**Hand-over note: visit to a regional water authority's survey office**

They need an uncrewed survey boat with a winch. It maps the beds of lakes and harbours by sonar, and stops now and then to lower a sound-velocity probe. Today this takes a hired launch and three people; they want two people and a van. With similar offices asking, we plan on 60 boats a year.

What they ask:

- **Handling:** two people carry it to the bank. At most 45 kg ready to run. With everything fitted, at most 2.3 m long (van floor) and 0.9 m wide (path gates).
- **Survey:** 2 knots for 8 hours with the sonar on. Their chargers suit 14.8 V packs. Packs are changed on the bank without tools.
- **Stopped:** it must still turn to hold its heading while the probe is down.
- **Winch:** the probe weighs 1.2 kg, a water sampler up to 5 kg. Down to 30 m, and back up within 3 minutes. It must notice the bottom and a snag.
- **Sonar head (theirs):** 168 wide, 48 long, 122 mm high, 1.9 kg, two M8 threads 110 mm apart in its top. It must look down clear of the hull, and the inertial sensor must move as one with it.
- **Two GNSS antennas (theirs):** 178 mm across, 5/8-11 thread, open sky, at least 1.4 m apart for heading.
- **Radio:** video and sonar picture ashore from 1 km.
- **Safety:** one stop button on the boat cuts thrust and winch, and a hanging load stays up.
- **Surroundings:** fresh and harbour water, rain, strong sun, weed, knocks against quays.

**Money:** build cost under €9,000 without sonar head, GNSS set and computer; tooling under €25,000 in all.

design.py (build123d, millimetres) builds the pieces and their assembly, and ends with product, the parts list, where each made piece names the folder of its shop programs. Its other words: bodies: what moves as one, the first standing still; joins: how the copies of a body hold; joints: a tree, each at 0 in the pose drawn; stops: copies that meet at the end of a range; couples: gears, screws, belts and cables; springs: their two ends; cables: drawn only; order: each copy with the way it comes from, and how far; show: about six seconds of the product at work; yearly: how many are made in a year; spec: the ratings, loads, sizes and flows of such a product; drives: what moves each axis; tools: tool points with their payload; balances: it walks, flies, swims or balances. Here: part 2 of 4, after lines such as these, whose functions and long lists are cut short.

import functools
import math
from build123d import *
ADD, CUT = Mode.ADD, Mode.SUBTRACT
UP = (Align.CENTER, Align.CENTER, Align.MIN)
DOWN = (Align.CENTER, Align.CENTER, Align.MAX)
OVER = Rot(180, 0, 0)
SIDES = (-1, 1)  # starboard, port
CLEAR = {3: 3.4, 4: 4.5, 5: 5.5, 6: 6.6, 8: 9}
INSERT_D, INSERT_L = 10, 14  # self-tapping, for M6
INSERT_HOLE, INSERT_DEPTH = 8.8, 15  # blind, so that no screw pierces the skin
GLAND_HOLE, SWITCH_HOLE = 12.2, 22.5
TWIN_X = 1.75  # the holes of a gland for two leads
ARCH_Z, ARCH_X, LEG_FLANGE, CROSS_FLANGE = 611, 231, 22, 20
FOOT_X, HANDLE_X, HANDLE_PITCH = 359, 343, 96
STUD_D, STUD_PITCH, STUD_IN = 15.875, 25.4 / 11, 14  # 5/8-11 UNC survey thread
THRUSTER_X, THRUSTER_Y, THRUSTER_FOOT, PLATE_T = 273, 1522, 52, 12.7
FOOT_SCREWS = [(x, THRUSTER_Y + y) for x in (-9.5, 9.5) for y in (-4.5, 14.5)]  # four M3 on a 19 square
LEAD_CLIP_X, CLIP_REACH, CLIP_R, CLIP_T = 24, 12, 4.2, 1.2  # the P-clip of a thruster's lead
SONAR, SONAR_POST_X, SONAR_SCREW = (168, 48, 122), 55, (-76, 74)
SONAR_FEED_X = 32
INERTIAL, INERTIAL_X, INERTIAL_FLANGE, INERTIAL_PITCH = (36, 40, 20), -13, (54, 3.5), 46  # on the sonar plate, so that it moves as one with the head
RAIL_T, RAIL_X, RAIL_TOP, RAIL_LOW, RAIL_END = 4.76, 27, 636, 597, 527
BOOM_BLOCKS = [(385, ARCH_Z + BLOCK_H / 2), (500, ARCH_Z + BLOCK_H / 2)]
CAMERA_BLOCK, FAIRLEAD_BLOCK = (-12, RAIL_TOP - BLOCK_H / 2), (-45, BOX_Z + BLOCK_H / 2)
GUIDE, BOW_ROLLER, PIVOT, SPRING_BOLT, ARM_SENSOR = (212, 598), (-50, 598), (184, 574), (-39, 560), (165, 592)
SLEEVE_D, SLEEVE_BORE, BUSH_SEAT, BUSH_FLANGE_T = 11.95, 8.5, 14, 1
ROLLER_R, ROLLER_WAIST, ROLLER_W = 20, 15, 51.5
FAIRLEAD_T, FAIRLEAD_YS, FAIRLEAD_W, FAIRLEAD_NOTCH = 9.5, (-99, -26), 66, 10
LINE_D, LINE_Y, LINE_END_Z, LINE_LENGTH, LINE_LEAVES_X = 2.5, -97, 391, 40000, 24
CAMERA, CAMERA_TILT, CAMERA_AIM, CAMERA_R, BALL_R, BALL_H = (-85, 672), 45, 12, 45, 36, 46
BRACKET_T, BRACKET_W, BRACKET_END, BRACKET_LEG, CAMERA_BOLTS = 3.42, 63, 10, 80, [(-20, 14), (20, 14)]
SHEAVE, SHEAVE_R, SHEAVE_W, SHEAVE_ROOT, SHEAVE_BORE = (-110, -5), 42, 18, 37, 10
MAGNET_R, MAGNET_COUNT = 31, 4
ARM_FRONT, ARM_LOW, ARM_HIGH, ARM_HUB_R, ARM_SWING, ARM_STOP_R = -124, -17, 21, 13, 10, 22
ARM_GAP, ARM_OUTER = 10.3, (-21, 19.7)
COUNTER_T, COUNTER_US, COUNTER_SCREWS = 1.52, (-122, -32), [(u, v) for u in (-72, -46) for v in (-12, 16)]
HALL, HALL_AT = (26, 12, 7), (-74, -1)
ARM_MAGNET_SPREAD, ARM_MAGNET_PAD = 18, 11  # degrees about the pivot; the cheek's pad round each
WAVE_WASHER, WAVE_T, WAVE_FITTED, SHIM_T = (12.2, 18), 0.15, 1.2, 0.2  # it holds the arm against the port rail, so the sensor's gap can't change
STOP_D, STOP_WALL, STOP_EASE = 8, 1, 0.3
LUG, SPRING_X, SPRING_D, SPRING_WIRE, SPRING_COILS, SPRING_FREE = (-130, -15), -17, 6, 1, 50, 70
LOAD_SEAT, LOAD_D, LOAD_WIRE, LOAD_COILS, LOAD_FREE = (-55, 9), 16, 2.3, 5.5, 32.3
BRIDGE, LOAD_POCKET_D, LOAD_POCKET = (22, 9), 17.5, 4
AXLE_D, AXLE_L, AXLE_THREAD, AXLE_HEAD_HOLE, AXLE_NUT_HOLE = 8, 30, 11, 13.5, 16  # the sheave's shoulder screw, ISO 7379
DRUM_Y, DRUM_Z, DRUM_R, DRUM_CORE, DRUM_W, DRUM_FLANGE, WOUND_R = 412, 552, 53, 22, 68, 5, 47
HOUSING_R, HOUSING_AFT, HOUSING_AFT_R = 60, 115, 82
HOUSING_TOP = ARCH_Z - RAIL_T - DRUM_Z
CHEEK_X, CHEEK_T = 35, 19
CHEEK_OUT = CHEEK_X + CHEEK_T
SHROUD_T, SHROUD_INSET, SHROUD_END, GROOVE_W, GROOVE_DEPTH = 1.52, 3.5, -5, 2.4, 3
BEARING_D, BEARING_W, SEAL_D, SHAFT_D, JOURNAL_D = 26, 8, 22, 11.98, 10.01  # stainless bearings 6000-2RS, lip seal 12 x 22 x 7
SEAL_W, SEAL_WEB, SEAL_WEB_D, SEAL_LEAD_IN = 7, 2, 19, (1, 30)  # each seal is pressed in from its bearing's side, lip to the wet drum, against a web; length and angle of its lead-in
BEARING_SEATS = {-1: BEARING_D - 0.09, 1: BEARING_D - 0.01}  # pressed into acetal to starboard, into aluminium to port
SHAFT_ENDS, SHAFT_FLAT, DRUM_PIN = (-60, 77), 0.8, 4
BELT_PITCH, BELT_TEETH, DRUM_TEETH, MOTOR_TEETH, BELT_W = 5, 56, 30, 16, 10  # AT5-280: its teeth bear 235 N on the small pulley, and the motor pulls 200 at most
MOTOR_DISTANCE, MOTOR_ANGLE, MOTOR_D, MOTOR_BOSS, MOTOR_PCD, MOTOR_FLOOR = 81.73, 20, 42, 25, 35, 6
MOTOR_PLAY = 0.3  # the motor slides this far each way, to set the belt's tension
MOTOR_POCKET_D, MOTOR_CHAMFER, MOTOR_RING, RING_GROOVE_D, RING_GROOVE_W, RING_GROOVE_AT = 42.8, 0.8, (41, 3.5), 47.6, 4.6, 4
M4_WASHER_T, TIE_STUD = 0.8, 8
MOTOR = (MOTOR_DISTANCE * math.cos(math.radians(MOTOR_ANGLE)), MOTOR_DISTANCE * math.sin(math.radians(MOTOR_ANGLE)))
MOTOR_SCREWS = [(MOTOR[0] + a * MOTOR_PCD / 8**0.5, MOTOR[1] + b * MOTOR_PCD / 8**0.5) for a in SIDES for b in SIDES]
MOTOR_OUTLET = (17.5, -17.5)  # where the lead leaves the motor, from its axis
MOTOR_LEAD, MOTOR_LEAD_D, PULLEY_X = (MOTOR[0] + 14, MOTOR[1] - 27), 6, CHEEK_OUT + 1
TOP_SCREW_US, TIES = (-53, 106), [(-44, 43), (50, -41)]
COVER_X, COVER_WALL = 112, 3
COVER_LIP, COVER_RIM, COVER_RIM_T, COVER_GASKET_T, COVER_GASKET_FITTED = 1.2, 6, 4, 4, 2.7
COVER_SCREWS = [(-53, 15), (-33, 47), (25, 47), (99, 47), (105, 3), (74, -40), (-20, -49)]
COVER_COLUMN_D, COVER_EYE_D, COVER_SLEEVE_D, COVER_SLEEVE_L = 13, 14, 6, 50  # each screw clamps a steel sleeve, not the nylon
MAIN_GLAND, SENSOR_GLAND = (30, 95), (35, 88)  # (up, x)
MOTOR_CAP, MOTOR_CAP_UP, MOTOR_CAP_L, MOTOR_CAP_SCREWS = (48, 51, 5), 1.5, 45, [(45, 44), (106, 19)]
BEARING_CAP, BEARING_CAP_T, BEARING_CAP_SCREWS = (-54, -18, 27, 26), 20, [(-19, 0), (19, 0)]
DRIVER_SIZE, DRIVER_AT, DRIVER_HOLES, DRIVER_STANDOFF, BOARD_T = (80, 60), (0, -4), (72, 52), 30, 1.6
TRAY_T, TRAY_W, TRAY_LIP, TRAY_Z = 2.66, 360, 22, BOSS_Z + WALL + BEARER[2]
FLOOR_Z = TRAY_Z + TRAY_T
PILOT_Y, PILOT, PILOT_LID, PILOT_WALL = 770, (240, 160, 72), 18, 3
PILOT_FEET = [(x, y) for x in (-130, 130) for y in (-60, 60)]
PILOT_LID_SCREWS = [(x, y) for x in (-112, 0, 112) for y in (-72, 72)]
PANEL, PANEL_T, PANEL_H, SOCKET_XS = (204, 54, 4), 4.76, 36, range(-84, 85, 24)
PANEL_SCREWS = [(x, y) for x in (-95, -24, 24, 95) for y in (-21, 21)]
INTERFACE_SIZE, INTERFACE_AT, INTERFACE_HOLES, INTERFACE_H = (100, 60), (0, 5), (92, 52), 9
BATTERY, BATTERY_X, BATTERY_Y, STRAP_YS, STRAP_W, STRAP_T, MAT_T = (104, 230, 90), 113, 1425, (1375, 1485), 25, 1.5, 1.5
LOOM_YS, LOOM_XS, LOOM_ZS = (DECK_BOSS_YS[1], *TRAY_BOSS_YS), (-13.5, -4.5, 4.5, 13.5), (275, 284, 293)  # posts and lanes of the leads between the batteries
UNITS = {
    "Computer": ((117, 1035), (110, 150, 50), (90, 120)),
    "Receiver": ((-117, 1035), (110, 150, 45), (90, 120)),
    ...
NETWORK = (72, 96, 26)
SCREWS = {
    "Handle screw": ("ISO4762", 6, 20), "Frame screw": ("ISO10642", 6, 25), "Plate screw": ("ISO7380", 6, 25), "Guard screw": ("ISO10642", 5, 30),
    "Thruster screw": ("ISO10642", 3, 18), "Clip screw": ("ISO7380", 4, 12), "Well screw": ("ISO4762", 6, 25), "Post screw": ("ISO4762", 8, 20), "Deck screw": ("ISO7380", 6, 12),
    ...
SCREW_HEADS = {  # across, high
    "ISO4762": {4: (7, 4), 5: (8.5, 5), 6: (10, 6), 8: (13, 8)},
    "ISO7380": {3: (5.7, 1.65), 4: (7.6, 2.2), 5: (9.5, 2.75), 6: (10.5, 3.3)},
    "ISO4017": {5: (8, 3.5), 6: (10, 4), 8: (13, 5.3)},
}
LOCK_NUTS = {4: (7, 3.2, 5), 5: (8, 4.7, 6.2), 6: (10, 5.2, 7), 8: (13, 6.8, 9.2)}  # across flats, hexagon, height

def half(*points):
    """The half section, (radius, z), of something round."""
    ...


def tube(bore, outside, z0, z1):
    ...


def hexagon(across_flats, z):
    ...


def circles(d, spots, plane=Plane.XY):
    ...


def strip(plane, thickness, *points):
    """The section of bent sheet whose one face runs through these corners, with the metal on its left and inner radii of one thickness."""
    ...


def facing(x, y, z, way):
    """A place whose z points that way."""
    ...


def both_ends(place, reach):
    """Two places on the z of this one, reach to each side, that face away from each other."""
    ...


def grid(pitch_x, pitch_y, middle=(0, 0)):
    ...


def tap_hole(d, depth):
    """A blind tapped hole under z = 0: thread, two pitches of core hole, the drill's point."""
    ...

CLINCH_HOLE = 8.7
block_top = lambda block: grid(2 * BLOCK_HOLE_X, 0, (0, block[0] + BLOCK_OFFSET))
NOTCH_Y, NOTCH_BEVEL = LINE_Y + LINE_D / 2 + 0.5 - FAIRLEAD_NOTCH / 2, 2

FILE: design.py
def make_fairlead():
    """The floor of the roller box; the line runs down through the notch in its front edge."""
    with BuildPart() as part:
        with BuildSketch() as sketch:
            with Locations((0, sum(FAIRLEAD_YS) / 2)):
                RectangleRounded(FAIRLEAD_W, FAIRLEAD_YS[1] - FAIRLEAD_YS[0], 3)
            with Locations((0, NOTCH_Y)):
                Circle(FAIRLEAD_NOTCH / 2, mode=CUT)
        extrude(amount=-FAIRLEAD_T)
        with Locations(*block_top(FAIRLEAD_BLOCK)):
            Hole(CLEAR[5] / 2)
        with Locations(*both_ends(Pos(0, NOTCH_Y, -FAIRLEAD_T / 2), FAIRLEAD_T / 2)):  # no edge for the line to chafe on
            Cone(FAIRLEAD_NOTCH / 2, FAIRLEAD_NOTCH / 2 + NOTCH_BEVEL, NOTCH_BEVEL, align=DOWN, mode=CUT)
    return part.part


TILT = math.radians(CAMERA_TILT)
CAMERA_PLACE = Pos(0, *CAMERA) * Rot(CAMERA_TILT, 0, 0)


def make_camera_bracket():
    """A strip bent back on itself; z counts from the rails' top."""
    knee = CAMERA[0] - (CAMERA[1] - RAIL_TOP) / math.tan(TILT)
    face = Plane(Pos(0, 0, -RAIL_TOP) * CAMERA_PLACE)
    with BuildPart() as part:
        extrude(strip(Plane.YZ, BRACKET_T, (knee + BRACKET_LEG * math.cos(TILT), BRACKET_LEG * math.sin(TILT)), (knee, 0), (BRACKET_END, 0)), BRACKET_W / 2, both=True)
        extrude(circles(CLEAR[5], block_top(CAMERA_BLOCK)), BRACKET_T, mode=CUT)
        extrude(circles(CLEAR[5], CAMERA_BOLTS, face), -BRACKET_T, mode=CUT)
        extrude(circles(18, [(0, 0)], face), -BRACKET_T, mode=CUT)
    return part.part


def make_axle_sleeve():
    with BuildPart() as part:
        Cylinder(SLEEVE_D / 2, 2 * RAIL_X)
        chamfer(part.edges().filter_by(GeomType.CIRCLE), 0.4)
        Hole(SLEEVE_BORE / 2)
    return part.part


def make_stop_sleeve():
    with BuildPart() as part:
        Cylinder(STOP_D / 2, 2 * RAIL_X)
        Hole(STOP_D / 2 - STOP_WALL)
    return part.part


ROLLER_RIM = [(ROLLER_R - 0.5, -ROLLER_W / 2), (ROLLER_R, 0.5 - ROLLER_W / 2), (ROLLER_R, 3 - ROLLER_W / 2), (ROLLER_WAIST, -3),
              (ROLLER_WAIST, 3), (ROLLER_R, ROLLER_W / 2 - 3), (ROLLER_R, ROLLER_W / 2 - 0.5), (ROLLER_R - 0.5, ROLLER_W / 2)]


def bore(d, width):
    """A through bore with a lead-in at each end."""
    return half((0, -width / 2), (d / 2 + 0.4, -width / 2), (d / 2, 0.4 - width / 2), (d / 2, width / 2 - 0.4), (d / 2 + 0.4, width / 2), (0, width / 2))


def make_roller():
    with BuildPart() as part:
        revolve(half((0, -ROLLER_W / 2), *ROLLER_RIM, (0, ROLLER_W / 2)), Axis.Z)
        revolve(bore(BUSH_SEAT, ROLLER_W), Axis.Z, mode=CUT)
    return part.part


SHEAVE_GROOVE = 6
MAGNETS = [Rot(0, 0, 360 * k / MAGNET_COUNT) * Pos(MAGNET_R, 0, -SHEAVE_W / 2) * OVER for k in range(MAGNET_COUNT)]


def make_sheave():
    with BuildPart() as part:
        Cylinder(SHEAVE_R, SHEAVE_W)
        chamfer(part.edges().filter_by(GeomType.CIRCLE), 0.5)
        with BuildSketch(Plane.XZ):
            with Locations((SHEAVE_ROOT + 10, 0)):
                SlotOverall(20, SHEAVE_GROOVE)
        revolve(axis=Axis.Z, mode=CUT)
        revolve(bore(SHEAVE_BORE, SHEAVE_W), Axis.Z, mode=CUT)
        with Locations(*MAGNETS):
            Cylinder(3.05, 3, align=DOWN, mode=CUT)
    return part.part


HALL_LEAD = [(HALL_AT[0] + HALL[0] / 2, HALL_AT[1]), (-52, HALL_AT[1]), (-20, 24)]
ARM_MAGNETS = [tuple((Vector(ARM_SENSOR) - Vector(PIVOT)).rotate(Axis.Z, (ARM_SWING + s * ARM_MAGNET_SPREAD) / 2))[:2] for s in SIDES]
ARM_HUB = (BUSH_FLANGE_T + WAVE_FITTED + 2 * SHIM_T - RAIL_X, RAIL_X - BUSH_FLANGE_T)  # its starboard and port end
ARM_HUB_L, ARM_HUB_MIDDLE = ARM_HUB[1] - ARM_HUB[0], Pos(0, 0, sum(ARM_HUB) / 2)


def make_tension_arm():
    """Two cheeks on a hub. The sheave turns between them; the starboard one houses its counter."""
    with BuildSketch() as cheek:
        Polygon((ARM_FRONT, ARM_LOW), (-30, ARM_LOW), (0, 1 - ARM_HUB_R), (0, ARM_HUB_R - 1), (-30, ARM_HIGH), (ARM_FRONT, ARM_HIGH), align=None)
        fillet(cheek.vertices().group_by(Axis.X)[0], 3)
        ease = math.degrees(STOP_EASE / ARM_STOP_R)  # the slot's ends stop the arm on a sleeve
        SlotArc(Edge.make_circle(ARM_STOP_R, start_angle=180 + ease, end_angle=180 + ARM_SWING - ease), STOP_D + 2 * STOP_EASE, mode=CUT)
    with BuildPart() as part:
        extrude(Pos(0, 0, ARM_GAP) * cheek.sketch, ARM_OUTER[1] - ARM_GAP)
        extrude(Pos(0, 0, -ARM_GAP) * cheek.sketch, ARM_OUTER[0] + ARM_GAP)
        extrude(circles(ARM_MAGNET_PAD, ARM_MAGNETS, Plane.XY.offset(ARM_GAP)), ARM_OUTER[1] - ARM_GAP)
        with Locations(ARM_HUB_MIDDLE):
            Cylinder(ARM_HUB_R, ARM_HUB_L)
        with Locations((LOAD_SEAT[0], LOAD_SEAT[1] + LOAD_POCKET - BRIDGE[1] / 2)):
            Box(*BRIDGE, 2 * ARM_GAP)
        with Locations(facing(*LOAD_SEAT, 0, (0, 1, 0))):
            Cylinder(LOAD_POCKET_D / 2, LOAD_POCKET, align=UP, mode=CUT)
        with BuildSketch(Plane.XY.offset(SPRING_X)):  # the spring's eye
            with Locations((LUG[0] + 4, LUG[1])):
                SlotOverall(16, 8)
            with Locations(LUG):
                Circle(1.5, mode=CUT)
        extrude(amount=2, both=True)
        revolve(ARM_HUB_MIDDLE * bore(BUSH_SEAT, ARM_HUB_L), Axis.Z, mode=CUT)
        with Locations(SHEAVE):  # the axle's shoulder spans both cheeks, so its nut can't draw them together
            Hole(AXLE_D / 2)
        for side, d in zip(SIDES, (AXLE_HEAD_HOLE, AXLE_NUT_HOLE)):
            extrude(circles(d, [SHEAVE], Plane.XY.offset(side * AXLE_L / 2)), side * ARM_GAP, mode=CUT)
        extrude(circles(4, COUNTER_SCREWS), ARM_OUTER[0], mode=CUT)  # for heat-set inserts
        extrude(circles(6.1, ARM_MAGNETS, Plane.XY.offset(ARM_OUTER[1])), -3, mode=CUT)
        with BuildSketch(Plane.XY.offset(ARM_OUTER[0])):  # pocket of the Hall sensor and the way of its lead
            with Locations(HALL_AT):
                Rectangle(HALL[0] + 0.4, HALL[1] + 0.4)
            for a, b in zip(HALL_LEAD, HALL_LEAD[1:]):
                SlotCenterPoint(((a[0] + b[0]) / 2, (a[1] + b[1]) / 2), b, 6)
        extrude(amount=HALL[2] + 0.2, mode=CUT)
    return part.part


def make_counter_cover():
    with BuildPart() as part:
        with BuildSketch():
            with Locations((sum(COUNTER_US) / 2, (ARM_LOW + ARM_HIGH) / 2)):
                RectangleRounded(COUNTER_US[1] - COUNTER_US[0], ARM_HIGH - ARM_LOW, 2)
            with Locations(*COUNTER_SCREWS):
                Circle(CLEAR[3] / 2, mode=CUT)
        extrude(amount=COUNTER_T)
    return part.part


ANCHOR, EYE = Vector(SPRING_X, *SPRING_BOLT), Vector(SPRING_X, PIVOT[0] + LUG[0], PIVOT[1] + LUG[1])
SPRING_WAY = (EYE - ANCHOR).normalized()
SPRING_FROM, SPRING_TO = ANCHOR + SPRING_WAY * 2, EYE - SPRING_WAY * 4
SPRING_L = (SPRING_TO - SPRING_FROM).length


def make_arm_spring():
    with BuildPart() as part:
        revolve(tube(SPRING_D - 2 * SPRING_WIRE, SPRING_D, 0, SPRING_L), Axis.Z)
    return part.part


LOAD_FOOT = Vector(0, PIVOT[0] + LOAD_SEAT[0], PIVOT[1] + LOAD_SEAT[1])
LOAD_L = ARCH_Z + LOAD_POCKET - LOAD_FOOT.Z


def make_load_spring():
    with BuildPart() as part:
        revolve(tube(LOAD_D - 2 * LOAD_WIRE, LOAD_D, 0, LOAD_L), Axis.Z)
    return part.part


AFT_CENTRE = (HOUSING_AFT - HOUSING_AFT_R, HOUSING_AFT_R - HOUSING_R)


def housing_outline(inset=0.0):
    with BuildSketch() as sketch:
        front, aft, low, top = inset - HOUSING_R, HOUSING_AFT - inset, inset - HOUSING_R, HOUSING_TOP - inset
        with BuildLine():
            Polyline((aft, AFT_CENTRE[1]), (aft, top), (front, top), (front, 0))
            RadiusArc((front, 0), (0, low), inset - HOUSING_R)
            Line((0, low), (AFT_CENTRE[0], low))
            RadiusArc((AFT_CENTRE[0], low), (aft, AFT_CENTRE[1]), inset - HOUSING_AFT_R)
        make_face()
    return sketch.sketch


def shroud_line(top):
    """The middle of the shroud's sheet."""
    aft, low = HOUSING_AFT - SHROUD_INSET, SHROUD_INSET - HOUSING_R
    with BuildLine() as line:
        Line((SHROUD_END, low), (AFT_CENTRE[0], low))
        RadiusArc((AFT_CENTRE[0], low), (aft, AFT_CENTRE[1]), SHROUD_INSET - HOUSING_AFT_R)
        Line((aft, AFT_CENTRE[1]), (aft, top))
    return line.wire()


def make_shroud():
    aft, low, r = HOUSING_AFT - SHROUD_INSET, SHROUD_INSET - HOUSING_R, HOUSING_AFT_R - SHROUD_INSET
    with BuildPart() as part:
        with BuildSketch():
            with BuildLine():
                for e in (-SHROUD_T / 2, SHROUD_T / 2):
                    Line((SHROUD_END, low - e), (AFT_CENTRE[0], low - e))
                    RadiusArc((AFT_CENTRE[0], low - e), (aft + e, AFT_CENTRE[1]), -r - e)
                    Line((aft + e, AFT_CENTRE[1]), (aft + e, HOUSING_TOP - 0.3))
                Line((SHROUD_END, low - SHROUD_T / 2), (SHROUD_END, low + SHROUD_T / 2))
                Line((aft - SHROUD_T / 2, HOUSING_TOP - 0.3), (aft + SHROUD_T / 2, HOUSING_TOP - 0.3))
            make_face()
        extrude(amount=CHEEK_X + GROOVE_DEPTH - 0.2, both=True)
    return part.part


MOTOR_NOTCH = (MOTOR[0], MOTOR[1] + 5, MOTOR_D + 1, MOTOR_D + 11, 5)  # through the starboard cheek: middle, size and corner; it is open at the top
TOP_TAP, FACE_TAP, DRIVER_TAP, TIE_TAP = 13, 11.5, 8, TIE_STUD + 1.5
MOTOR_HOLE, MOTOR_WINDOW, MOTOR_POCKET = 4 + 2 * MOTOR_PLAY, MOTOR_BOSS + 2 * MOTOR_PLAY, CHEEK_T - MOTOR_FLOOR
DRIVER_SCREWS = grid(*DRIVER_HOLES, DRIVER_AT)
top_holes = lambda side: [facing(u, HOUSING_TOP, side * CHEEK_T / 2, (0, 1, 0)) for u in TOP_SCREW_US]


def cheek_blank(side):
    """What both cheeks of the housing have; the inner face is at z = 0."""
    bearing, seal, floor, (lead, angle) = BEARING_SEATS[side] / 2, SEAL_D / 2, CHEEK_T - BEARING_W, SEAL_LEAD_IN
    seats = [(0, 0), (SEAL_WEB_D / 2, 0), (SEAL_WEB_D / 2, SEAL_WEB), (seal, SEAL_WEB), (seal, floor - lead), (seal + lead * math.tan(math.radians(angle)), floor),
             (bearing, floor), (bearing, CHEEK_T - 0.5), (bearing + 0.5, CHEEK_T), (0, CHEEK_T)]
    with BuildPart() as part:
        extrude(housing_outline(), side * CHEEK_T)
        with BuildSketch():
            SlotArc(shroud_line(HOUSING_TOP + 2), GROOVE_W)
        extrude(amount=side * GROOVE_DEPTH, mode=CUT)
        revolve(half(*[(r, side * z) for r, z in seats]), Axis.Z, mode=CUT)
        with Locations(*top_holes(side)):
            add(tap_hole(5, TOP_TAP), mode=CUT)
    return part.part


def make_starboard_cheek():
    with BuildPart() as part:
        add(cheek_blank(-1))
        with BuildSketch():
            with Locations(MOTOR_NOTCH[:2]):
                RectangleRounded(*MOTOR_NOTCH[2:])
        extrude(amount=-CHEEK_T, mode=CUT)
        with Locations(*TIES):
            Hole(CLEAR[4] / 2)
        with Locations(*[Pos(u, v, -CHEEK_T) * OVER for u, v in BEARING_CAP_SCREWS + MOTOR_CAP_SCREWS]):
            add(tap_hole(4, FACE_TAP), mode=CUT)
    return part.part


def make_port_cheek():
    """It holds the belt's centres. The motor is clamped metal on metal to the floor of a pocket, behind an O-ring."""
    with BuildPart() as part:
        add(cheek_blank(1))
        with Locations(MOTOR):
            Cylinder(MOTOR_POCKET_D / 2, MOTOR_POCKET, align=UP, mode=CUT)
            Cone(MOTOR_POCKET_D / 2 + MOTOR_CHAMFER, MOTOR_POCKET_D / 2, MOTOR_CHAMFER, align=UP, mode=CUT)
        extrude(circles(RING_GROOVE_D, [MOTOR], Plane.XY.offset(RING_GROOVE_AT)), RING_GROOVE_W, mode=CUT)
        with Locations(*[Pos(*p) * OVER for p in TIES]):  # blind, so that the room behind stays dry
            add(tap_hole(4, TIE_TAP), mode=CUT)
        for d, spots in ((MOTOR_WINDOW, [MOTOR]), (MOTOR_HOLE, MOTOR_SCREWS), (MOTOR_LEAD_D, [MOTOR_LEAD])):
            extrude(circles(d, spots), CHEEK_T, mode=CUT)
        for d, depth, spots in ((4, FACE_TAP, COVER_SCREWS), (3, DRIVER_TAP, DRIVER_SCREWS)):
            with Locations(*[(u, v, CHEEK_T) for u, v in spots]):
                add(tap_hole(d, depth), mode=CUT)
    return part.part


TOP_SCREWS = [(s * (CHEEK_X + CHEEK_T / 2), DRUM_Y + u) for s in SIDES for u in TOP_SCREW_US]
HANGER_SCREWS = [p for block in BOOM_BLOCKS for p in block_top(block)]


def make_top_plate():
    with BuildPart() as part:
        with BuildSketch():
            with Locations((0, (HOUSING_AFT - HOUSING_R) / 2)):
                RectangleRounded(2 * CHEEK_OUT, HOUSING_AFT + HOUSING_R, 2)
            with Locations(*[(x, y - DRUM_Y) for x, y in TOP_SCREWS + HANGER_SCREWS]):
                Circle(CLEAR[5] / 2, mode=CUT)
        extrude(amount=RAIL_T)
    return part.part


def cover_room(wall, column):
    """What a wall leaves free of the housing's outline, with a column at each screw."""
    with BuildSketch() as sketch:
        add(housing_outline(wall))
        corners = [Vector(v) for v in sketch.vertices()]
        with Locations(*COVER_SCREWS):
            Circle(column / 2, mode=CUT)
        fillet([v for v in sketch.vertices() if Vector(v) not in corners], 1.5)
    return sketch.sketch


def make_cover_gasket():
    """Drawn as cut; the cover squeezes it to COVER_GASKET_FITTED."""
    with BuildPart() as part:
        with BuildSketch():
            add(housing_outline(COVER_LIP + 0.3))
            add(cover_room(COVER_RIM, COVER_EYE_D), mode=CUT)
            with Locations(*COVER_SCREWS):
                Circle(COVER_SLEEVE_D / 2, mode=CUT)
        extrude(amount=COVER_GASKET_T)
    return part.part


COVER_L = COVER_X - CHEEK_OUT
COVER_GLANDS = [Location(Plane((u, v, x - CHEEK_OUT), (0, 1, 0), (way, 0, 0))) for u, (v, x), way in ((HOUSING_AFT, MAIN_GLAND, 1), (-HOUSING_R, SENSOR_GLAND, -1))]


def make_belt_cover():
    """The dry room of belt and driver board. It breathes through the membrane of its main gland, and so has no drain."""
    rim_top = COVER_GASKET_FITTED + COVER_RIM_T
    with BuildPart() as part:
        extrude(housing_outline(), COVER_L)
        chamfer(part.faces().sort_by(Axis.Z)[-1].edges(), 1.2)
        extrude(housing_outline(COVER_LIP), COVER_GASKET_FITTED, mode=CUT)
        extrude(cover_room(COVER_RIM, COVER_EYE_D), rim_top, mode=CUT)
        extrude(Pos(0, 0, rim_top) * cover_room(COVER_WALL, COVER_COLUMN_D), COVER_L - COVER_WALL - rim_top, mode=CUT)
        extrude(circles(COVER_SLEEVE_D + 0.6, COVER_SCREWS), COVER_L, mode=CUT)
        extrude(circles(9.6, COVER_SCREWS, Plane.XY.offset(COVER_L)), COVER_SLEEVE_L - COVER_L, mode=CUT)
        add([Solid.make_cylinder(GLAND_HOLE / 2, COVER_WALL, Plane(place * OVER)) for place in COVER_GLANDS], mode=CUT)
    return part.part


CAP_FLOOR = 6


def make_motor_cap():
    """Covers the motor's brake; it rises along -z from the starboard cheek."""
    with BuildPart() as part:
        with BuildSketch():
            with Locations((MOTOR[0], MOTOR[1] + MOTOR_CAP_UP)):
                RectangleRounded(*MOTOR_CAP)
        extrude(amount=-MOTOR_CAP_L)
        fillet(part.faces().sort_by(Axis.Z)[0].edges(), 2)
        with BuildSketch():
            for u, v in MOTOR_CAP_SCREWS:
                with Locations((u + math.copysign(4, MOTOR[0] - u), v)):
                    SlotOverall(19, 11)
        extrude(amount=-CAP_FLOOR)
        with BuildSketch():
            with Locations(MOTOR):
                RectangleRounded(MOTOR_D + 1, MOTOR_D + 1, 3)
        extrude(amount=2.5 - MOTOR_CAP_L, mode=CUT)
        extrude(circles(CLEAR[4], MOTOR_CAP_SCREWS), -CAP_FLOOR, mode=CUT)
    return part.part


def make_bearing_cap():
    """Holds the starboard bearing's outer ring; it rises along -z from the cheek."""
    u0, v0, u1, v1 = BEARING_CAP
    with BuildPart() as part:
        with BuildSketch():
            with Locations(((u0 + u1) / 2, (v0 + v1) / 2)):
                RectangleRounded(u1 - u0, v1 - v0, 4)
        extrude(amount=-BEARING_CAP_T)
        fillet(part.faces().sort_by(Axis.Z)[0].edges(), 2)
        with BuildSketch():
            Circle(SEAL_D / 2)
            with Locations((u0 + 15, (v0 + v1) / 2)):
                RectangleRounded(24, v1 - v0 - 6, 2)
        extrude(amount=3 - BEARING_CAP_T, mode=CUT)
        extrude(circles(CLEAR[4], BEARING_CAP_SCREWS), -CAP_FLOOR, mode=CUT)
        extrude(circles(8, BEARING_CAP_SCREWS, Plane.XY.offset(-CAP_FLOOR)), -BEARING_CAP_T, mode=CUT)
    return part.part


DRUM_BORE = 12
# The line's end goes through a hole across the core, beside the shaft, to a pocket in which its stopper knot lies.
# With the line paid out, the pocket turns to the housing's open front, so a new line is knotted without tools
KNOT_AT, KNOT_POCKET_D, TAIL_HOLE = (2, 14, 13), 10, 3.3  # the middle of the pocket's floor
KNOT_PLACE = facing(*KNOT_AT, (-1, 0, 0))


def make_drum():
    with BuildPart() as part:
        Cylinder(DRUM_R, DRUM_W)
        chamfer(part.edges().filter_by(GeomType.CIRCLE), 0.5)
        revolve(tube(2 * DRUM_CORE, 2 * DRUM_R, DRUM_FLANGE - DRUM_W / 2, DRUM_W / 2 - DRUM_FLANGE), Axis.Z, mode=CUT)
        revolve(bore(DRUM_BORE, DRUM_W), Axis.Z, mode=CUT)
        Cylinder(DRUM_PIN / 2, 2 * DRUM_CORE, rotation=(90, 0, 0), mode=CUT)
        with Locations(KNOT_PLACE):
            Cylinder(KNOT_POCKET_D / 2, 2 * DRUM_CORE, align=UP, mode=CUT)
            Cylinder(TAIL_HOLE / 2, DRUM_CORE, align=DOWN, mode=CUT)
    return part.part


SHOULDER_X, CLIP_GROOVE = CHEEK_OUT - BEARING_W, (9.6, 1.1)  # DIN 471
SHAFT = [(JOURNAL_D / 2 - 0.5, SHAFT_ENDS[0]), (JOURNAL_D / 2, SHAFT_ENDS[0] + 0.5), (JOURNAL_D / 2, -SHOULDER_X), (SHAFT_D / 2 - 0.3, -SHOULDER_X), (SHAFT_D / 2, 0.8 - SHOULDER_X),
         (SHAFT_D / 2, SHOULDER_X - 0.8), (SHAFT_D / 2 - 0.3, SHOULDER_X), (JOURNAL_D / 2, SHOULDER_X), (JOURNAL_D / 2, SHAFT_ENDS[1] - 0.5), (JOURNAL_D / 2 - 0.5, SHAFT_ENDS[1])]
FLAT_FROM, FLAT_L = PULLEY_X - 0.35, 6.7


def make_drum_shaft():
    with BuildPart() as part:
        revolve(half((0, SHAFT_ENDS[0]), *SHAFT, (0, SHAFT_ENDS[1])), Axis.Z)
        revolve(tube(CLIP_GROOVE[0], SHAFT_D, -CHEEK_OUT - CLIP_GROOVE[1], -CHEEK_OUT), Axis.Z, mode=CUT)
        with Locations((0, JOURNAL_D - SHAFT_FLAT, FLAT_FROM)):
            Box(JOURNAL_D, JOURNAL_D, FLAT_L, align=UP, mode=CUT)
        Cylinder(DRUM_PIN / 2, 2 * SHAFT_D, rotation=(90, 0, 0), mode=CUT)
    return part.part


# Standard parts and bought units

@functools.cache
def make_screw(name):
    standard, d, length = SCREWS[name]
    wide, high = SCREW_HEADS[standard][d] if standard in SCREW_HEADS else (2.24 * d, 0)
    shank, r = [(0, -length), (0.4 * d, -length), (d / 2, 0.1 * d - length)], wide / 2
    with BuildPart() as part:
        if standard == "ISO10642":
            revolve(half(*shank, (d / 2, -0.62 * d), (r, 0), (0, 0)), Axis.Z)
        elif standard == "ISO4762":
            revolve(half(*shank, (d / 2, 0), (r, 0), (r, 0.9 * high), (0.9 * r, high), (0, high)), Axis.Z)
        elif standard == "ISO7380":
            with BuildSketch(Plane.XZ):
                with BuildLine():
                    Polyline((0.42 * d, high), (0, high), *shank, (d / 2, 0), (r, 0), (r, 0.15 * high))
                    RadiusArc((r, 0.15 * high), (0.42 * d, high), -1.1 * d)
                make_face()
            revolve(axis=Axis.Z)
        else:
            revolve(half(*shank, (d / 2, 0), (0, 0)), Axis.Z)
            extrude(hexagon(wide, 0), high)
        if standard != "ISO4017":
            extrude(hexagon((0.8 if standard == "ISO4762" else 0.62) * d, high), -0.55 * (high or 0.62 * d), mode=CUT)
    return part.part


@functools.cache
def make_lock_nut(d):
    flats, body, high = LOCK_NUTS[d]
    with BuildPart() as part:
        extrude(hexagon(flats, 0), body)
        revolve(half((0, body), (0.47 * flats, body), (0.4 * flats, high), (0, high)), Axis.Z)
        Hole(d / 2)
    return part.part


@functools.cache
def make_ring(bore_d, outside, high):
    """Washers, bearing rings, magnets and pins."""
    with BuildPart() as part:
        revolve(tube(bore_d, outside, 0, high), Axis.Z)
    return part.part


@functools.cache
def make_plain_nut(d, flats, high):
    with BuildPart() as part:
        extrude(hexagon(flats, 0), high)
        Hole(d / 2)
    return part.part

@functools.cache
def make_insert():
    with BuildPart() as part:
        revolve(half((3, 0), (INSERT_D / 2, 0), (INSERT_D / 2, 1.5 - INSERT_L), (INSERT_HOLE / 2, -INSERT_L), (3, -INSERT_L)), Axis.Z)
    return part.part


def make_heat_insert(d, length):
    with BuildPart() as part:
        revolve(tube(d, d + 1, -length, 0), Axis.Z)
    return part.part


def make_clinch_nut():
    with BuildPart() as part:
        revolve(half((3, -0.9), (CLINCH_HOLE / 2, -0.9), (CLINCH_HOLE / 2, 0), (5.5, 0), (5.5, 4), (3, 4)), Axis.Z)
    return part.part


def make_spare_screw():
    with BuildPart() as part:
        with BuildSketch(Plane.XZ):
            with BuildLine():
                Polyline((0, 4.2), (0, -10), (3, -10), (3, 0), (8, 0), (8, 0.6))
                RadiusArc((8, 0.6), (0, 4.2), -10.7)
            make_face()
        revolve(axis=Axis.Z)
        extrude(hexagon(4, 5), -3.2, mode=CUT)
    return part.part


KNOB_STUD = 35


def make_knob():
    with BuildPart() as part:
        with BuildSketch(Plane.XY.offset(16)) as star:
            Circle(19)
            with PolarLocations(21, 6):
                Circle(7, mode=CUT)
            fillet(star.vertices(), 2)
        extrude(amount=12)
        revolve(half((0, -KNOB_STUD), (3, -KNOB_STUD), (3, 0), (7.5, 0), (7.5, 16), (0, 16)), Axis.Z)
    return part.part


HANDLE_FLOOR = 8


def make_handle():
    with BuildPart() as part:
        with BuildSketch(Plane.YZ) as side:
            Polygon((-72, 0), (72, 0), (67, 39), (-67, 39), align=None)
            fillet(side.vertices().group_by(Axis.Y)[-1], 18)
            with Locations((0, 9)):
                RectangleRounded(78, 38, 9, mode=CUT)
        extrude(amount=16, both=True)
        fillet([e for f in part.faces().filter_by(Plane.YZ) for e in f.edges() if e.center().Z > 0.1], 3)
        with Locations(*[(*p, HANDLE_FLOOR) for p in grid(0, HANDLE_PITCH)]):
            Hole(CLEAR[6] / 2)
            Cylinder(6, 40, align=UP, mode=CUT)
    return part.part


EYE_H, RING_DROOP = 13, 11


def make_bow_eye():
    with BuildPart() as part:
        revolve(half((0, -12), (3, -12), (3, 0), (11, 0), (11, 1.5), (4, 4), (3.5, 6.5), (0, 6.5)), Axis.Z)
        with Locations((0, 0, EYE_H)):
            Torus(7, 2.4, rotation=(0, 90, 0))
    return part.part


def make_bow_ring():
    with BuildPart() as part:
        Torus(19, 2.2)
    return part.part


@functools.cache
def make_gland(leads=1, vented=False):
    with BuildPart() as part:
        revolve(half((0, -10), (6, -10), (6, 0), (7.3, 0), (7.3, 1), (6.2, 1), (6.2, 6), (7.2, 6), (7.2, 17), (4.6, 21), (0, 21)), Axis.Z)
        extrude(hexagon(15, 1), 4)
        extrude(hexagon(15, 6), 7.5)
        with Locations(*grid(2 * TWIN_X * (leads - 1), 0)):
            Hole(3.5 if leads == 1 else 1.55)
        if vented:
            extrude(circles(1.5, [(0, 3)], Plane.XZ.offset(6.5)), 2, mode=CUT)
    return part.part


def make_vent():
    with BuildPart() as part:
        revolve(half((0, -10), (6, -10), (6, 0), (8, 0), (8, 6), (7, 7), (0, 7)), Axis.Z)
        extrude(hexagon(17, 0), 3)
    return part.part


DRAIN_L = 14


def make_drain_socket():
    with BuildPart() as part:
        revolve(half((8, -DRAIN_L), (11, -DRAIN_L), (11, 0), (16, 0), (16, 2), (15, 3), (8, 3)), Axis.Z)
    return part.part


def make_drain_plug():
    with BuildPart() as part:
        revolve(half((0, -8), (8, -8), (8, 3), (11, 3), (11, 6), (0, 6)), Axis.Z)
        with Locations((0, 0, 6)):
            Box(20, 4, 9, align=UP)
    return part.part


GNSS_SOCKET = (-48, 17)  # (y, z) of the TNC plug's tail


def make_gnss_antenna():
    with BuildPart() as part:
        with BuildSketch(Plane.XZ) as side:
            Polygon((0, 0), (14, 0), (72, 31), (87, 35), (89, 37), (88, 53), (0, 70), align=None)
            fillet(side.vertices().sort_by(Axis.X)[-2], 4)
        revolve(axis=Axis.Z)
        revolve(tube(176, 180, 40.5, 41.3), Axis.Z, mode=CUT)  # seam between radome and base
        for angle in range(0, 360, 60):
            with BuildSketch(Plane.XZ.rotated((0, 0, angle))):
                Polygon((12, 1), (16, 0.5), (84, 34.5), (12, 34.5), align=None)
            extrude(amount=1.5, both=True)
        with Locations((0, -22, 22)):
            Box(20, 30, 22)
        extrude(circles(11, [(0, GNSS_SOCKET[1])], Plane.XZ), -GNSS_SOCKET[0])
        Cylinder(STUD_D / 2, STUD_IN, align=UP, mode=CUT)
    return part.part


RADIO_BASE, RADIO_FERRULE, RADIO_TOP = 25, 94, 381


def make_radio_bulkhead():
    with BuildPart() as part:
        extrude(hexagon(19, 0), 4)
        revolve(half((0, -18), (4, -18), (4, -12), (8, -12), (8, 16), (0, 16)), Axis.Z)
    return part.part


def make_radio_ferrule():
    with BuildPart() as part:
        revolve(half((8, 5), (9, 5), (10, 7), (10, 20), (7.5, 22), (7.5, RADIO_BASE), (10.5, RADIO_BASE), (10.5, RADIO_FERRULE), (0, RADIO_FERRULE), (0, 16), (8, 16)), Axis.Z)
        with Locations((0, 0, 13.5)):  # the grip of its coupling nut
            with PolarLocations(10, 24):
                Box(0.8, 1, 10, mode=CUT)
    return part.part


def make_radio_cap():
    with BuildPart() as part:
        revolve(half((9.75, -17), (11, -17), (11, -1), (10, 0), (0, 0), (0, -2), (9.75, -2)), Axis.Z)
    return part.part


def make_camera_base():
    with BuildPart() as part:
        with BuildSketch(Plane.XZ):
            with BuildLine():
                Polyline((BALL_R - 3, BALL_H + 14), (0, BALL_H), (0, 0), (CAMERA_R, 0), (CAMERA_R, 3))
                RadiusArc((CAMERA_R, 3), (BALL_R - 1.5, BALL_H + 14), -190)
                Line((BALL_R - 1.5, BALL_H + 14), (BALL_R - 3, BALL_H + 14))
            make_face()
        revolve(axis=Axis.Z)
        with Locations((0, 0, BALL_H)):
            Sphere(BALL_R, mode=CUT)
        revolve(tube(2 * CAMERA_R - 7.5, 2 * CAMERA_R, 30, 30.8), Axis.Z, mode=CUT)  # seam of the clamping ring
        with BuildSketch(Plane.XZ.offset(CAMERA_R)):  # the notch in its rim for a lead laid on the surface
            SlotOverall(10, 5, rotation=90)
        extrude(amount=-5, mode=CUT)
        extrude(circles(5, CAMERA_BOLTS), 10, mode=CUT)
        extrude(circles(5, [(0, 7)], Plane.YZ.offset(3 - CAMERA_R)), -5, mode=CUT)  # its set screw
    return part.part


LENS_H = 28


def make_camera_ball():
    with BuildPart() as part:
        Sphere(BALL_R)
        with Locations((0, 0, LENS_H)):
            Cylinder(BALL_R, BALL_R, align=UP, mode=CUT)
    return part.part


def make_camera_window():
    with BuildPart() as part:
        revolve(half((0, 0), (21, 0), (21, 1), (9.5, 1), (9.5, 2.5), (7, 2.5), (6, 1), (0, 2)), Axis.Z)
    return part.part


def make_camera_lamps():
    with BuildPart() as part:
        revolve(tube(30.6, 31.4, 0, 0.2), Axis.Z)
        with PolarLocations(15.5, 12):
            Cylinder(1.8, 1, align=UP)
    return part.part


def make_sonar_head():
    with BuildPart() as part:
        Box(*SONAR, align=UP)
        fillet(part.edges(), 6)
        with BuildSketch(Plane.XZ):  # the seam of its two shells
            with Locations((0, SONAR[2] / 2)):
                Rectangle(SONAR[0], SONAR[2])
                RectangleRounded(SONAR[0] - 1.6, SONAR[2] - 1.6, 5.2, mode=CUT)
        extrude(amount=0.5, both=True, mode=CUT)
        extrude(circles(4, [SONAR_SCREW, (-SONAR_SCREW[0], SONAR_SCREW[1])], Plane.XZ.offset(SONAR[1] / 2)), -1.5, mode=CUT)  # and their screws
        with Locations((-SONAR_FEED_X, 0, SONAR[2])):
            Cylinder(8, 20, align=UP)
        extrude(circles(8, grid(2 * SONAR_POST_X, 0), Plane.XY.offset(SONAR[2])), -16, mode=CUT)
    return part.part


# The thruster's parts share one origin, the middle of the duct; z points aft and y up.
HUB_R, ARM_Z, LEAD_Z = 20, -15, -37
# A flanged bush sits in each end of the bearing tube. The rotor's shoulder bears on the aft flange going ahead, the collar on the forward one going astern
TUBE_FRONT, TUBE_END, THRUSTER_BUSH, THRUST_PLAY, COLLAR_L = -25, -2, (5, 7, 5, 11), 0.1, 5
COLLAR_Z, ROTOR_SHOULDER_Z = TUBE_FRONT - BUSH_FLANGE_T - THRUST_PLAY - COLLAR_L, TUBE_END + BUSH_FLANGE_T + THRUST_PLAY
FOOT_HOLES = [facing(x, THRUSTER_FOOT, y - THRUSTER_Y, (0, 1, 0)) for x, y in FOOT_SCREWS]
DUCT_SCREWS = [Rot(0, 0, a) * facing(48.4, 0, ARM_Z, (1, 0, 0)) for a in range(0, 360, 90)]
NOSE_SCREWS, NOSE_SCREW_Z, NOSE_SCREW_D, NOSE_SCREW_L = grid(29, 0), -53, 2.5, 30


def make_duct():
    with BuildPart() as part:
        with BuildSketch(Plane.XZ):
            with BuildLine():
                Spline((45.5, -22.5), (41, -18), (39, -8), tangents=[(-1, 0), (0, 1)])
                Line((39, -8), (39, 10))
                Spline((39, 10), (41, 18), (44.5, 22.5))
                Polyline((44.5, 22.5), (46, 22), (46.5, -2), (48.5, -9), (48.5, -19.5))
                RadiusArc((48.5, -19.5), (45.5, -22.5), 3)
            make_face()
        revolve(axis=Axis.Z)
        with BuildSketch(Plane.XZ.offset(-43)):  # the foot
            with Locations((0, 5)):
                RectangleRounded(29, 29, 5)
        extrude(amount=43 - THRUSTER_FOOT)
        with BuildSketch(Plane.XZ):  # tail cone, on four vanes
            with BuildLine():
                Polyline((0, 45), (0, 19), (17.5, 17), (17.5, 8), (HUB_R, 8), (HUB_R, 14))
                RadiusArc((HUB_R, 14), (0, 45), -40)
            make_face()
        revolve(axis=Axis.Z)
        with Locations((0, 0, 15)):
            with PolarLocations(30, 4, start_angle=45):
                Box(23, 2, 9)
        with Locations((0, 0, -23)):  # pockets for the stator base's arms
            with PolarLocations(40, 4):
                Box(8, 8, 14, align=UP, mode=CUT)
        with Locations(*FOOT_HOLES):
            Cylinder(1.5, 7, align=DOWN, mode=CUT)
        with Locations(*DUCT_SCREWS):
            Cylinder(1.5, 10, mode=CUT)
            add(Solid.revolve(half((0, 1), (3, 1), (3, 0), (0, -3)).face(), 360, Axis.Z), mode=CUT)
    return part.part


def make_duct_screw():
    with BuildPart() as part:
        revolve(half((0, 0), (3, 0), (1.5, -1.5), (1.5, -12), (0, -12)), Axis.Z)
    return part.part


def make_nose_screw():
    r = NOSE_SCREW_D / 2
    with BuildPart() as part:
        revolve(half((0, -NOSE_SCREW_L), (r, -NOSE_SCREW_L), (r, 0), (2.5, 0), (2.5, 1.2), (1.5, 2), (0, 2)), Axis.Z)
        extrude(hexagon(1.5, 2), -1.2, mode=CUT)
    return part.part


def make_stator_base():
    with BuildPart() as part:
        for angle in range(0, 360, 90):
            with BuildSketch(Plane.XZ.rotated((0, 0, angle))):
                Polygon((18.5, -30.5), (40, -20.5), (40, -11), (18.5, -17), align=None)
            extrude(amount=1.6, both=True)
        with Locations((0, 0, ARM_Z)):
            with PolarLocations(41.5, 4):
                Box(5, 8, 12)
        revolve(half((3.5, TUBE_FRONT), (17.7, TUBE_FRONT), (17.7, -30.5), (HUB_R, -30.5), (HUB_R, -16.5), (17.7, -16.5), (17.7, -22), (5, -22), (5, TUBE_END), (3.5, TUBE_END)), Axis.Z)
        with Locations(*DUCT_SCREWS):
            Cylinder(1.5, 12, align=DOWN, mode=CUT)
        extrude(circles(NOSE_SCREW_D, NOSE_SCREWS, Plane.XY.offset(NOSE_SCREW_Z)), NOSE_SCREW_L, mode=CUT)
    return part.part


def make_nose_cone():
    with BuildPart() as part:
        with BuildSketch(Plane.XZ):
            with BuildLine():
                Polyline((0, -69), (0, -50), (17.7, -48), (17.7, -30.5), (HUB_R, -30.5), (HUB_R, -44))
                RadiusArc((HUB_R, -44), (0, -69), 28)
            make_face()
        revolve(axis=Axis.Z)
        with Locations(facing(0, 12, LEAD_Z, (0, 1, 0))):
            Cylinder(3.2, 10, align=UP, mode=CUT)
        for d, reach in ((6, -16), (NOSE_SCREW_D, NOSE_SCREW_L)):
            extrude(circles(d, NOSE_SCREWS, Plane.XY.offset(NOSE_SCREW_Z)), reach, mode=CUT)
    return part.part


def make_stator():
    with BuildPart() as part:
        revolve(tube(10, 16, -15, -4), Axis.Z)
        with Locations((0, 0, -9.5)):
            with PolarLocations(10.9, 12):
                Box(6.4, 3.8, 13)
    return part.part


def make_rotor():
    """Shaft, end plate and steel ring, lined with fourteen magnets."""
    with BuildPart() as part:
        revolve(half((0, -32), (2.47, -32), (2.47, ROTOR_SHOULDER_Z), (4.5, ROTOR_SHOULDER_Z), (4.5, 0.5), (16.4, 0.5), (16.4, -15.5), (17.6, -15.5), (17.6, 3.5), (0, 3.5)), Axis.Z)
        with Locations((0, 0, -9.5)):
            with PolarLocations(15.6, 14):
                Box(1.8, 5, 11)
    return part.part


@functools.cache
def make_port_propeller():
    with BuildPart() as blade:
        for r, chord, pitch in ((18.5, 20, 42), (29, 35, 28), (38.5, 34, 20)):
            with BuildSketch(Plane((r, 0, -2), (0, 1, 0), (1, 0, 0))):
                Ellipse(chord / 2, 1.1, rotation=-pitch)
        loft()
        Cylinder(38, 40, mode=Mode.INTERSECT)
    with BuildPart() as part:
        revolve(tube(0, 2 * HUB_R, -15.8, 6.5), Axis.Z)
        with PolarLocations(0, 3, start_angle=15):
            add(blade.part)
        revolve(tube(0, 35.2, -16, 3.5), Axis.Z, mode=CUT)
    return part.part


def make_starboard_propeller():
    return mirror(make_port_propeller(), Plane.YZ)


@functools.cache
def make_bush(bore_d, outside, length, flange):
    with BuildPart() as part:
        t, end = BUSH_FLANGE_T, BUSH_FLANGE_T - length
        revolve(half((bore_d / 2, end), (outside / 2 - 0.4, end), (outside / 2, end + 0.8), (outside / 2, 0), (flange / 2, 0), (flange / 2, t), (bore_d / 2, t)), Axis.Z)
    return part.part


def make_wave_washer():
    """Three waves, at their fitted height."""
    wave, turns = (WAVE_FITTED - WAVE_T) / 2, [math.radians(a) for a in range(0, 360, 10)]
    rims = [Edge.make_spline([(d / 2 * math.cos(a), d / 2 * math.sin(a), wave + wave * math.cos(3 * a)) for a in turns], periodic=True) for d in WAVE_WASHER]
    with BuildPart() as part:
        extrude(Face.make_surface_from_curves(*rims), WAVE_T, dir=(0, 0, 1))
    return part.part


def make_shoulder_screw():
    r, tip = AXLE_D / 2 - 0.015, -AXLE_L - AXLE_THREAD
    with BuildPart() as part:
        revolve(half((0, tip), (3, tip), (3, -AXLE_L), (r, -AXLE_L), (r, 0), (6.5, 0), (6.5, 5.5), (0, 5.5)), Axis.Z)
        extrude(hexagon(4, 5.5), -3.3, mode=CUT)
    return part.part


def make_hall_sensor():
    with BuildPart() as part:
        Box(*HALL, align=UP)
    return part.part


def make_shaft_seal():
    """Its closed back, with the second lip, is at z = 0; z points to the water."""
    with BuildPart() as part:
        revolve(half((10.6, 0), (11, 0.7), (11, 6.3), (10.6, 7), (9.6, 7), (9.6, 2), (8, 2), (8.4, 6.2), (7.6, 6.6), (5.99, 5), (7.4, 2), (7.2, 1.2), (5.99, 0.3), (6.3, 0)), Axis.Z)
    return part.part


def make_circlip():
    with BuildPart() as part:
        with BuildSketch():
            with Locations((0, 0.3)):
                Circle(6.4)
            with Locations(*grid(5.4, 0, (0, -6))):
                Circle(1.7)
                Circle(0.7, mode=CUT)
            Circle(CLIP_GROOVE[0] / 2, mode=CUT)
            with Locations((0, -6)):
                Rectangle(2.2, 6, mode=CUT)
        extrude(amount=1)
    return part.part


def make_gear_motor():
    """Gearbox, motor, and the brake on its tail; the shaft side is at z = 0."""
    r = MOTOR_D / 2
    with BuildPart() as part:
        revolve(half((4.03, 2.5), (MOTOR_BOSS / 2, 2.5), (MOTOR_BOSS / 2, 0), (r, 0), (r, -41.5), (r - 0.3, -41.5), (r - 0.3, -108.5), (18, -108.5), (18, -132), (0, -132), (0, -12), (4.03, -12)), Axis.Z)
        with Locations((MOTOR_OUTLET[0] - 2, MOTOR_OUTLET[1] + 2, -108)):
            Cylinder(5, 10, align=UP)  # the lead's outlet
        extrude(circles(4, grid(MOTOR_PCD / 2**0.5, MOTOR_PCD / 2**0.5)), -8, mode=CUT)
    return part.part


def make_motor_seal():
    with BuildPart() as part:
        Torus(sum(MOTOR_RING) / 2, MOTOR_RING[1] / 2)
    return part.part


def make_motor_shaft():
    with BuildPart() as part:
        revolve(tube(0, 8, -12, 22), Axis.Z)
        with Locations((0, 5, 6)):
            Box(8, 4, 16, align=UP, mode=CUT)
    return part.part


PULLEY_HUB, PULLEY_L = 6, 21
pitch_r = lambda teeth: teeth * BELT_PITCH / (2 * math.pi)
BELT_SLANT = math.asin((pitch_r(DRUM_TEETH) - pitch_r(MOTOR_TEETH)) / MOTOR_DISTANCE)
BELT_RUN = MOTOR_DISTANCE * math.cos(BELT_SLANT)


@functools.cache
def make_pulley(teeth, bore_d, hub_d, first_tooth):
    """AT5, flanged, with its set screw along y; first_tooth is the angle of a groove."""
    r = pitch_r(teeth) - 0.62
    with BuildPart() as part:
        with BuildSketch(Plane.XY.offset(PULLEY_HUB + 1.5)):
            Circle(r)
            with PolarLocations(r, teeth, start_angle=first_tooth):
                Polygon((0.3, 2.2), (-1.25, 1.35), (-1.25, -1.35), (0.3, -2.2), align=None, mode=CUT)
        extrude(amount=BELT_W + 2)
        revolve(half((0, 0), (hub_d / 2, 0), (hub_d / 2, PULLEY_HUB), (r + 1.8, PULLEY_HUB), (r + 1.8, PULLEY_HUB + 1.5), (0, PULLEY_HUB + 1.5)), Axis.Z)
        revolve(tube(0, 2 * r + 3.6, PULLEY_L - 1.5, PULLEY_L), Axis.Z)
        Hole(bore_d / 2)
        extrude(circles(4, [(0, PULLEY_HUB / 2)], Plane.XZ), -hub_d, mode=CUT)
    return part.part


def on_belt(s, h):
    """The point s along the belt, clockwise from where it leaves the drum's pulley, and h outside the pitch line."""
    big, small, a = pitch_r(DRUM_TEETH), pitch_r(MOTOR_TEETH), BELT_SLANT
    wrap = small * (math.pi - 2 * a)
    if s < BELT_RUN:
        return (big + h) * math.sin(a) + s * math.cos(a), (big + h) * math.cos(a) - s * math.sin(a)
    if (s := s - BELT_RUN) < wrap:
        return MOTOR_DISTANCE + (small + h) * math.sin(a + s / small), (small + h) * math.cos(a + s / small)
    if (s := s - wrap) < BELT_RUN:
        return MOTOR_DISTANCE + (small + h) * math.sin(a) - s * math.cos(a), -(small + h) * math.cos(a) - s * math.sin(a)
    turn = math.pi - a + (s - BELT_RUN) / big
    return (big + h) * math.sin(turn), (big + h) * math.cos(turn)


def make_belt():
    wrap = pitch_r(MOTOR_TEETH) * (math.pi - 2 * BELT_SLANT)
    back = [on_belt(s, 0.9) for s in (0, BELT_RUN, BELT_RUN + wrap / 2, BELT_RUN + wrap, 2 * BELT_RUN + wrap, 2.3 * BELT_RUN + wrap)]
    with BuildPart() as part:
        with BuildSketch():
            with BuildLine():
                Line(*back[:2])
                ThreePointArc(*back[1:4])
                Line(*back[3:5])
                ThreePointArc(*back[4:], back[0])
            make_face()
            Polygon(*[on_belt((k + 0.5) * BELT_PITCH + s, h) for k in range(BELT_TEETH) for s, h in ((-1.8, -0.55), (-1.25, -1.75), (1.25, -1.75), (1.8, -0.55))][::-1], align=None, mode=CUT)
        extrude(amount=BELT_W / 2, both=True)
    return part.part


def make_set_screw():
    with BuildPart() as part:
        revolve(half((0, -6), (1.5, -6), (2, -5.5), (2, 0), (0, 0)), Axis.Z)
        extrude(hexagon(2, 0), -2.3, mode=CUT)
    return part.part


def make_tie():
    with BuildPart() as part:
        extrude(hexagon(7, 0), CHEEK_X, both=True)
        revolve(tube(0, 4, CHEEK_X, CHEEK_X + TIE_STUD), Axis.Z)
        revolve(tube(0, 4, -CHEEK_X, 14 - CHEEK_X), Axis.Z, mode=CUT)
    return part.part


def make_standoff():
    with BuildPart() as part:
        extrude(hexagon(5.5, 0), DRIVER_STANDOFF)
        Cylinder(1.5, 6, align=DOWN)
        extrude(circles(3, [(0, 0)], Plane.XY.offset(DRIVER_STANDOFF)), -7, mode=CUT)
    return part.part


def make_wound_line():
    width = DRUM_W - 2 * DRUM_FLANGE
    with BuildPart() as part:
        with BuildSketch(Plane.XZ):
            Polygon((DRUM_CORE, -width / 2), (WOUND_R - LINE_D / 2, -width / 2), (WOUND_R - LINE_D / 2, width / 2), (DRUM_CORE, width / 2), align=None)
            with Locations((WOUND_R - LINE_D / 2, 0)):
                with GridLocations(0, LINE_D, 1, round(width / LINE_D)):
                    Circle(LINE_D / 2 - 0.05)
        revolve(axis=Axis.Z)
        with Locations(KNOT_PLACE):
            Cylinder(LINE_D / 2, DRUM_CORE, align=DOWN)
            Cylinder(4, 12, align=UP)
    return part.part


def pilot_shell(high):
    """One half of the autopilot's case, open at z = high, with six screw columns."""
    with BuildPart() as part:
        with BuildSketch():
            RectangleRounded(*PILOT[:2], 8)
        extrude(amount=high)
        with BuildSketch(Plane.XY.offset(PILOT_WALL)):
            RectangleRounded(*(v - 2 * PILOT_WALL for v in PILOT[:2]), 5)
            with Locations(*PILOT_LID_SCREWS):
                Circle(6, mode=CUT)
        extrude(amount=high, mode=CUT)
    return part.part


PANEL_PLACE = Location(Plane((0, PILOT[1] / 2, PANEL_H), (-1, 0, 0), (0, 1, 0)))
INTERFACE_SCREWS = grid(*INTERFACE_HOLES, INTERFACE_AT)


def make_pilot_case():
    with BuildPart() as part:
        add(pilot_shell(PILOT[2]))
        with BuildSketch():
            RectangleRounded(PILOT[0] + 40, PILOT[1] - 16, 12)
            with Locations(*PILOT_FEET):
                Circle(CLEAR[4] / 2, mode=CUT)
            with Locations(*grid(PILOT[0] + 20, 0)):  # keyholes
                SlotOverall(26, 5, rotation=90, mode=CUT)
                Circle(5, mode=CUT)
        extrude(amount=PILOT_WALL)
        extrude(circles(7, INTERFACE_SCREWS), INTERFACE_H)
        extrude(circles(3, INTERFACE_SCREWS, Plane.XY.offset(INTERFACE_H)), -6, mode=CUT)
        extrude(circles(4, PILOT_LID_SCREWS, Plane.XY.offset(PILOT[2])), -12, mode=CUT)
        extrude(circles(8, PANEL_SCREWS, Plane(PANEL_PLACE)), -10)
        extrude(circles(3, PANEL_SCREWS, Plane(PANEL_PLACE)), -9, mode=CUT)
        extrude(circles(16, [(x, 0) for x in SOCKET_XS], Plane(PANEL_PLACE)), -PILOT_WALL, mode=CUT)
    return part.part


LID_SUNK = 6


def make_pilot_lid():
    with BuildPart() as part:
        add(pilot_shell(PILOT_LID))
        fillet(part.faces().sort_by(Axis.Z)[0].edges(), 2)
        extrude(circles(8, PILOT_LID_SCREWS), LID_SUNK, mode=CUT)
        extrude(circles(CLEAR[4], PILOT_LID_SCREWS), PILOT_LID, mode=CUT)
    return part.part


def make_socket():
    with BuildPart() as part:
        revolve(half((0, -12), (6, -12), (6, 12), (0, 12)), Axis.Z)
        extrude(hexagon(16, 0), 3)
    return part.part


PLUG_TAIL, FEED_IN = 42, 10  # from its socket's face to a plug's end; from a feed-through's flange to the face of its inner socket


@functools.cache
def make_plug():
    with BuildPart() as part:
        revolve(half((6, 4), (7.5, 4), (7.5, 15), (6.5, 15), (6.5, 30), (4, PLUG_TAIL), (0, PLUG_TAIL), (0, 12), (6, 12)), Axis.Z)
    return part.part


@functools.cache
def make_feed_through():
    """A plug goes on each end. The seal under its flange lies on the wet, moulded side."""
    with BuildPart() as part:
        revolve(tube(0, 12, -FEED_IN - 12, 12), Axis.Z)
        extrude(hexagon(18, 0), 3)
    return part.part


def make_control_whip():
    with BuildPart() as part:
        revolve(half((6, 4), (7.5, 4), (7.5, 15), (5, 18), (3.5, 98), (2, 100), (0, 100), (0, 12), (6, 12)), Axis.Z)
    return part.part


def make_loom_post():
    """A standoff with a wire saddle that snaps open."""
    middle, room = LOOM_ZS[1] - FLOOR_Z, (LOOM_XS[-1] - LOOM_XS[0] + 9, LOOM_ZS[-1] - LOOM_ZS[0] + 9)
    with BuildPart() as part:
        Cylinder(3, 12, align=DOWN)
        extrude(hexagon(10, 0), middle - room[1] / 2 - 1)
        with BuildSketch(Plane.XZ):
            with Locations((0, middle)):
                RectangleRounded(room[0] + 4, room[1] + 4, 4)
                RectangleRounded(*room, 2, mode=CUT)
        extrude(amount=6, both=True)
    return part.part


PLUG_H = 8
# Where leads plug into the bought units: (x, y) on the unit's top
PORTS = {
    "Computer": {"winch": (-36, -64), "supply": (-12, -64), "autopilot": (12, -64), "switch": (36, -64)},
    "Receiver": {"autopilot": (35, -60), "switch": (35, -30), "fore antenna": (35, 55), "aft antenna": (5, 55), "inertial": (-25, 55)},
    "Network switch": {"radio": (-20, -36), "receiver": (-20, -12), "camera": (-20, 12), "supply": (-20, 36), "computer": (20, -36), "sonar": (20, 36)},
    "Network radio": {"antenna": (0, -25), "switch": (18, 30)},
    "Inertial sensor": {"receiver": (-10, 0)},
    "Battery": {"plus": (0, -95), "minus": (0, -77)},
    "Fuse block": {"starboard plus": (-14, -32), "port plus": (14, -32), "starboard minus": (-14, -14), "port minus": (14, -14), "sense": (-14, 8), "plus": (-14, 30), "minus": (14, 30)},
    "Contactor": {"starboard minus": (-21, -17), "plus": (-7, -17), "minus": (7, -17), "port minus": (21, -17), "starboard plus": (-21, 0), "winch": (-7, 0), "computer": (7, 0),
                  "port plus": (21, 0), "converter": (-21, 17), "stop": (7, 17), "12 V": (21, 17)},
    "Converter": {"input": (-27, -8), "autopilot": (5, -20), "contactor": (27, -8), "computer": (13, 0), "switch": (13, 16)},
    "Starboard controller": {"minus": (28, -12), "plus": (28, 6), "motor": (-10, 18), "signal": (-28, -12)},
    "Flight controller": {"board": (0, 30), "compass": (0, -30)},
    "Telemetry radio": {"antenna": (0, 18), "board": (0, -18)},
    "Compass": {"controller": (0, 0)},
}
PORTS["Port controller"] = {name: (-x, y) for name, (x, y) in PORTS["Starboard controller"].items()}
SIZES = {name: unit[1] for name, unit in UNITS.items()}
SIZES |= {"Network switch": NETWORK, "Inertial sensor": INERTIAL, "Flight controller": (50, 82, 16), "Telemetry radio": (33, 57, 13), "Compass": (38, 38, 9), "Battery": BATTERY}
FINNED = ("Computer", "Converter", "Starboard controller", "Port controller")


@functools.cache
def make_unit(name):
    """A bought electrical unit: its case, cooling fins, plugs and tapped holes."""
    width, length, high = SIZES[name]
    with BuildPart() as part:
        with BuildSketch():
            RectangleRounded(width, length, 4)
        extrude(amount=high)
        if name in FINNED:
            with Locations(*[(s * width / 2, 0, z) for s in SIDES for z in range(10, high - 2, 5)]):
                Box(6, length, 2.5, mode=CUT)
        with Locations(*[(x, y, high) for x, y in PORTS[name].values()]):
            Box(11, 10, PLUG_H, align=UP)
        if name in UNITS:
            extrude(circles(4, grid(*UNITS[name][2])), 9, mode=CUT)
    return part.part


def make_inertial_sensor():
    with BuildPart() as part:
        add(make_unit("Inertial sensor"))
        with BuildSketch():
            RectangleRounded(INERTIAL_FLANGE[0], INERTIAL[1], 4)
            with Locations(*grid(INERTIAL_PITCH, 0)):
                Circle(CLEAR[3] / 2, mode=CUT)
        extrude(amount=INERTIAL_FLANGE[1])
    return part.part


def make_strap():
    with BuildPart() as part:
        with BuildSketch(Plane.XZ):
            with Locations((0, (BATTERY[2] + MAT_T - TRAY_T) / 2)):
                Rectangle(BATTERY[0] + 2 * STRAP_T, BATTERY[2] + MAT_T + TRAY_T + 2 * STRAP_T)
                Rectangle(BATTERY[0], BATTERY[2] + MAT_T + TRAY_T, mode=CUT)
        extrude(amount=STRAP_W / 2, both=True)
    return part.part


def make_lead_clip():
    with BuildPart() as part:
        with BuildSketch(Plane.XZ):
            Polygon((-5, 0), (CLIP_REACH, 0), (CLIP_REACH, CLIP_T), (-5, CLIP_T), align=None)
            with Locations((CLIP_REACH, CLIP_R)):
                Circle(CLIP_R)
                Circle(CLIP_R - CLIP_T, mode=CUT)
        extrude(amount=6, both=True)
        Hole(CLEAR[4] / 2)
    return part.part
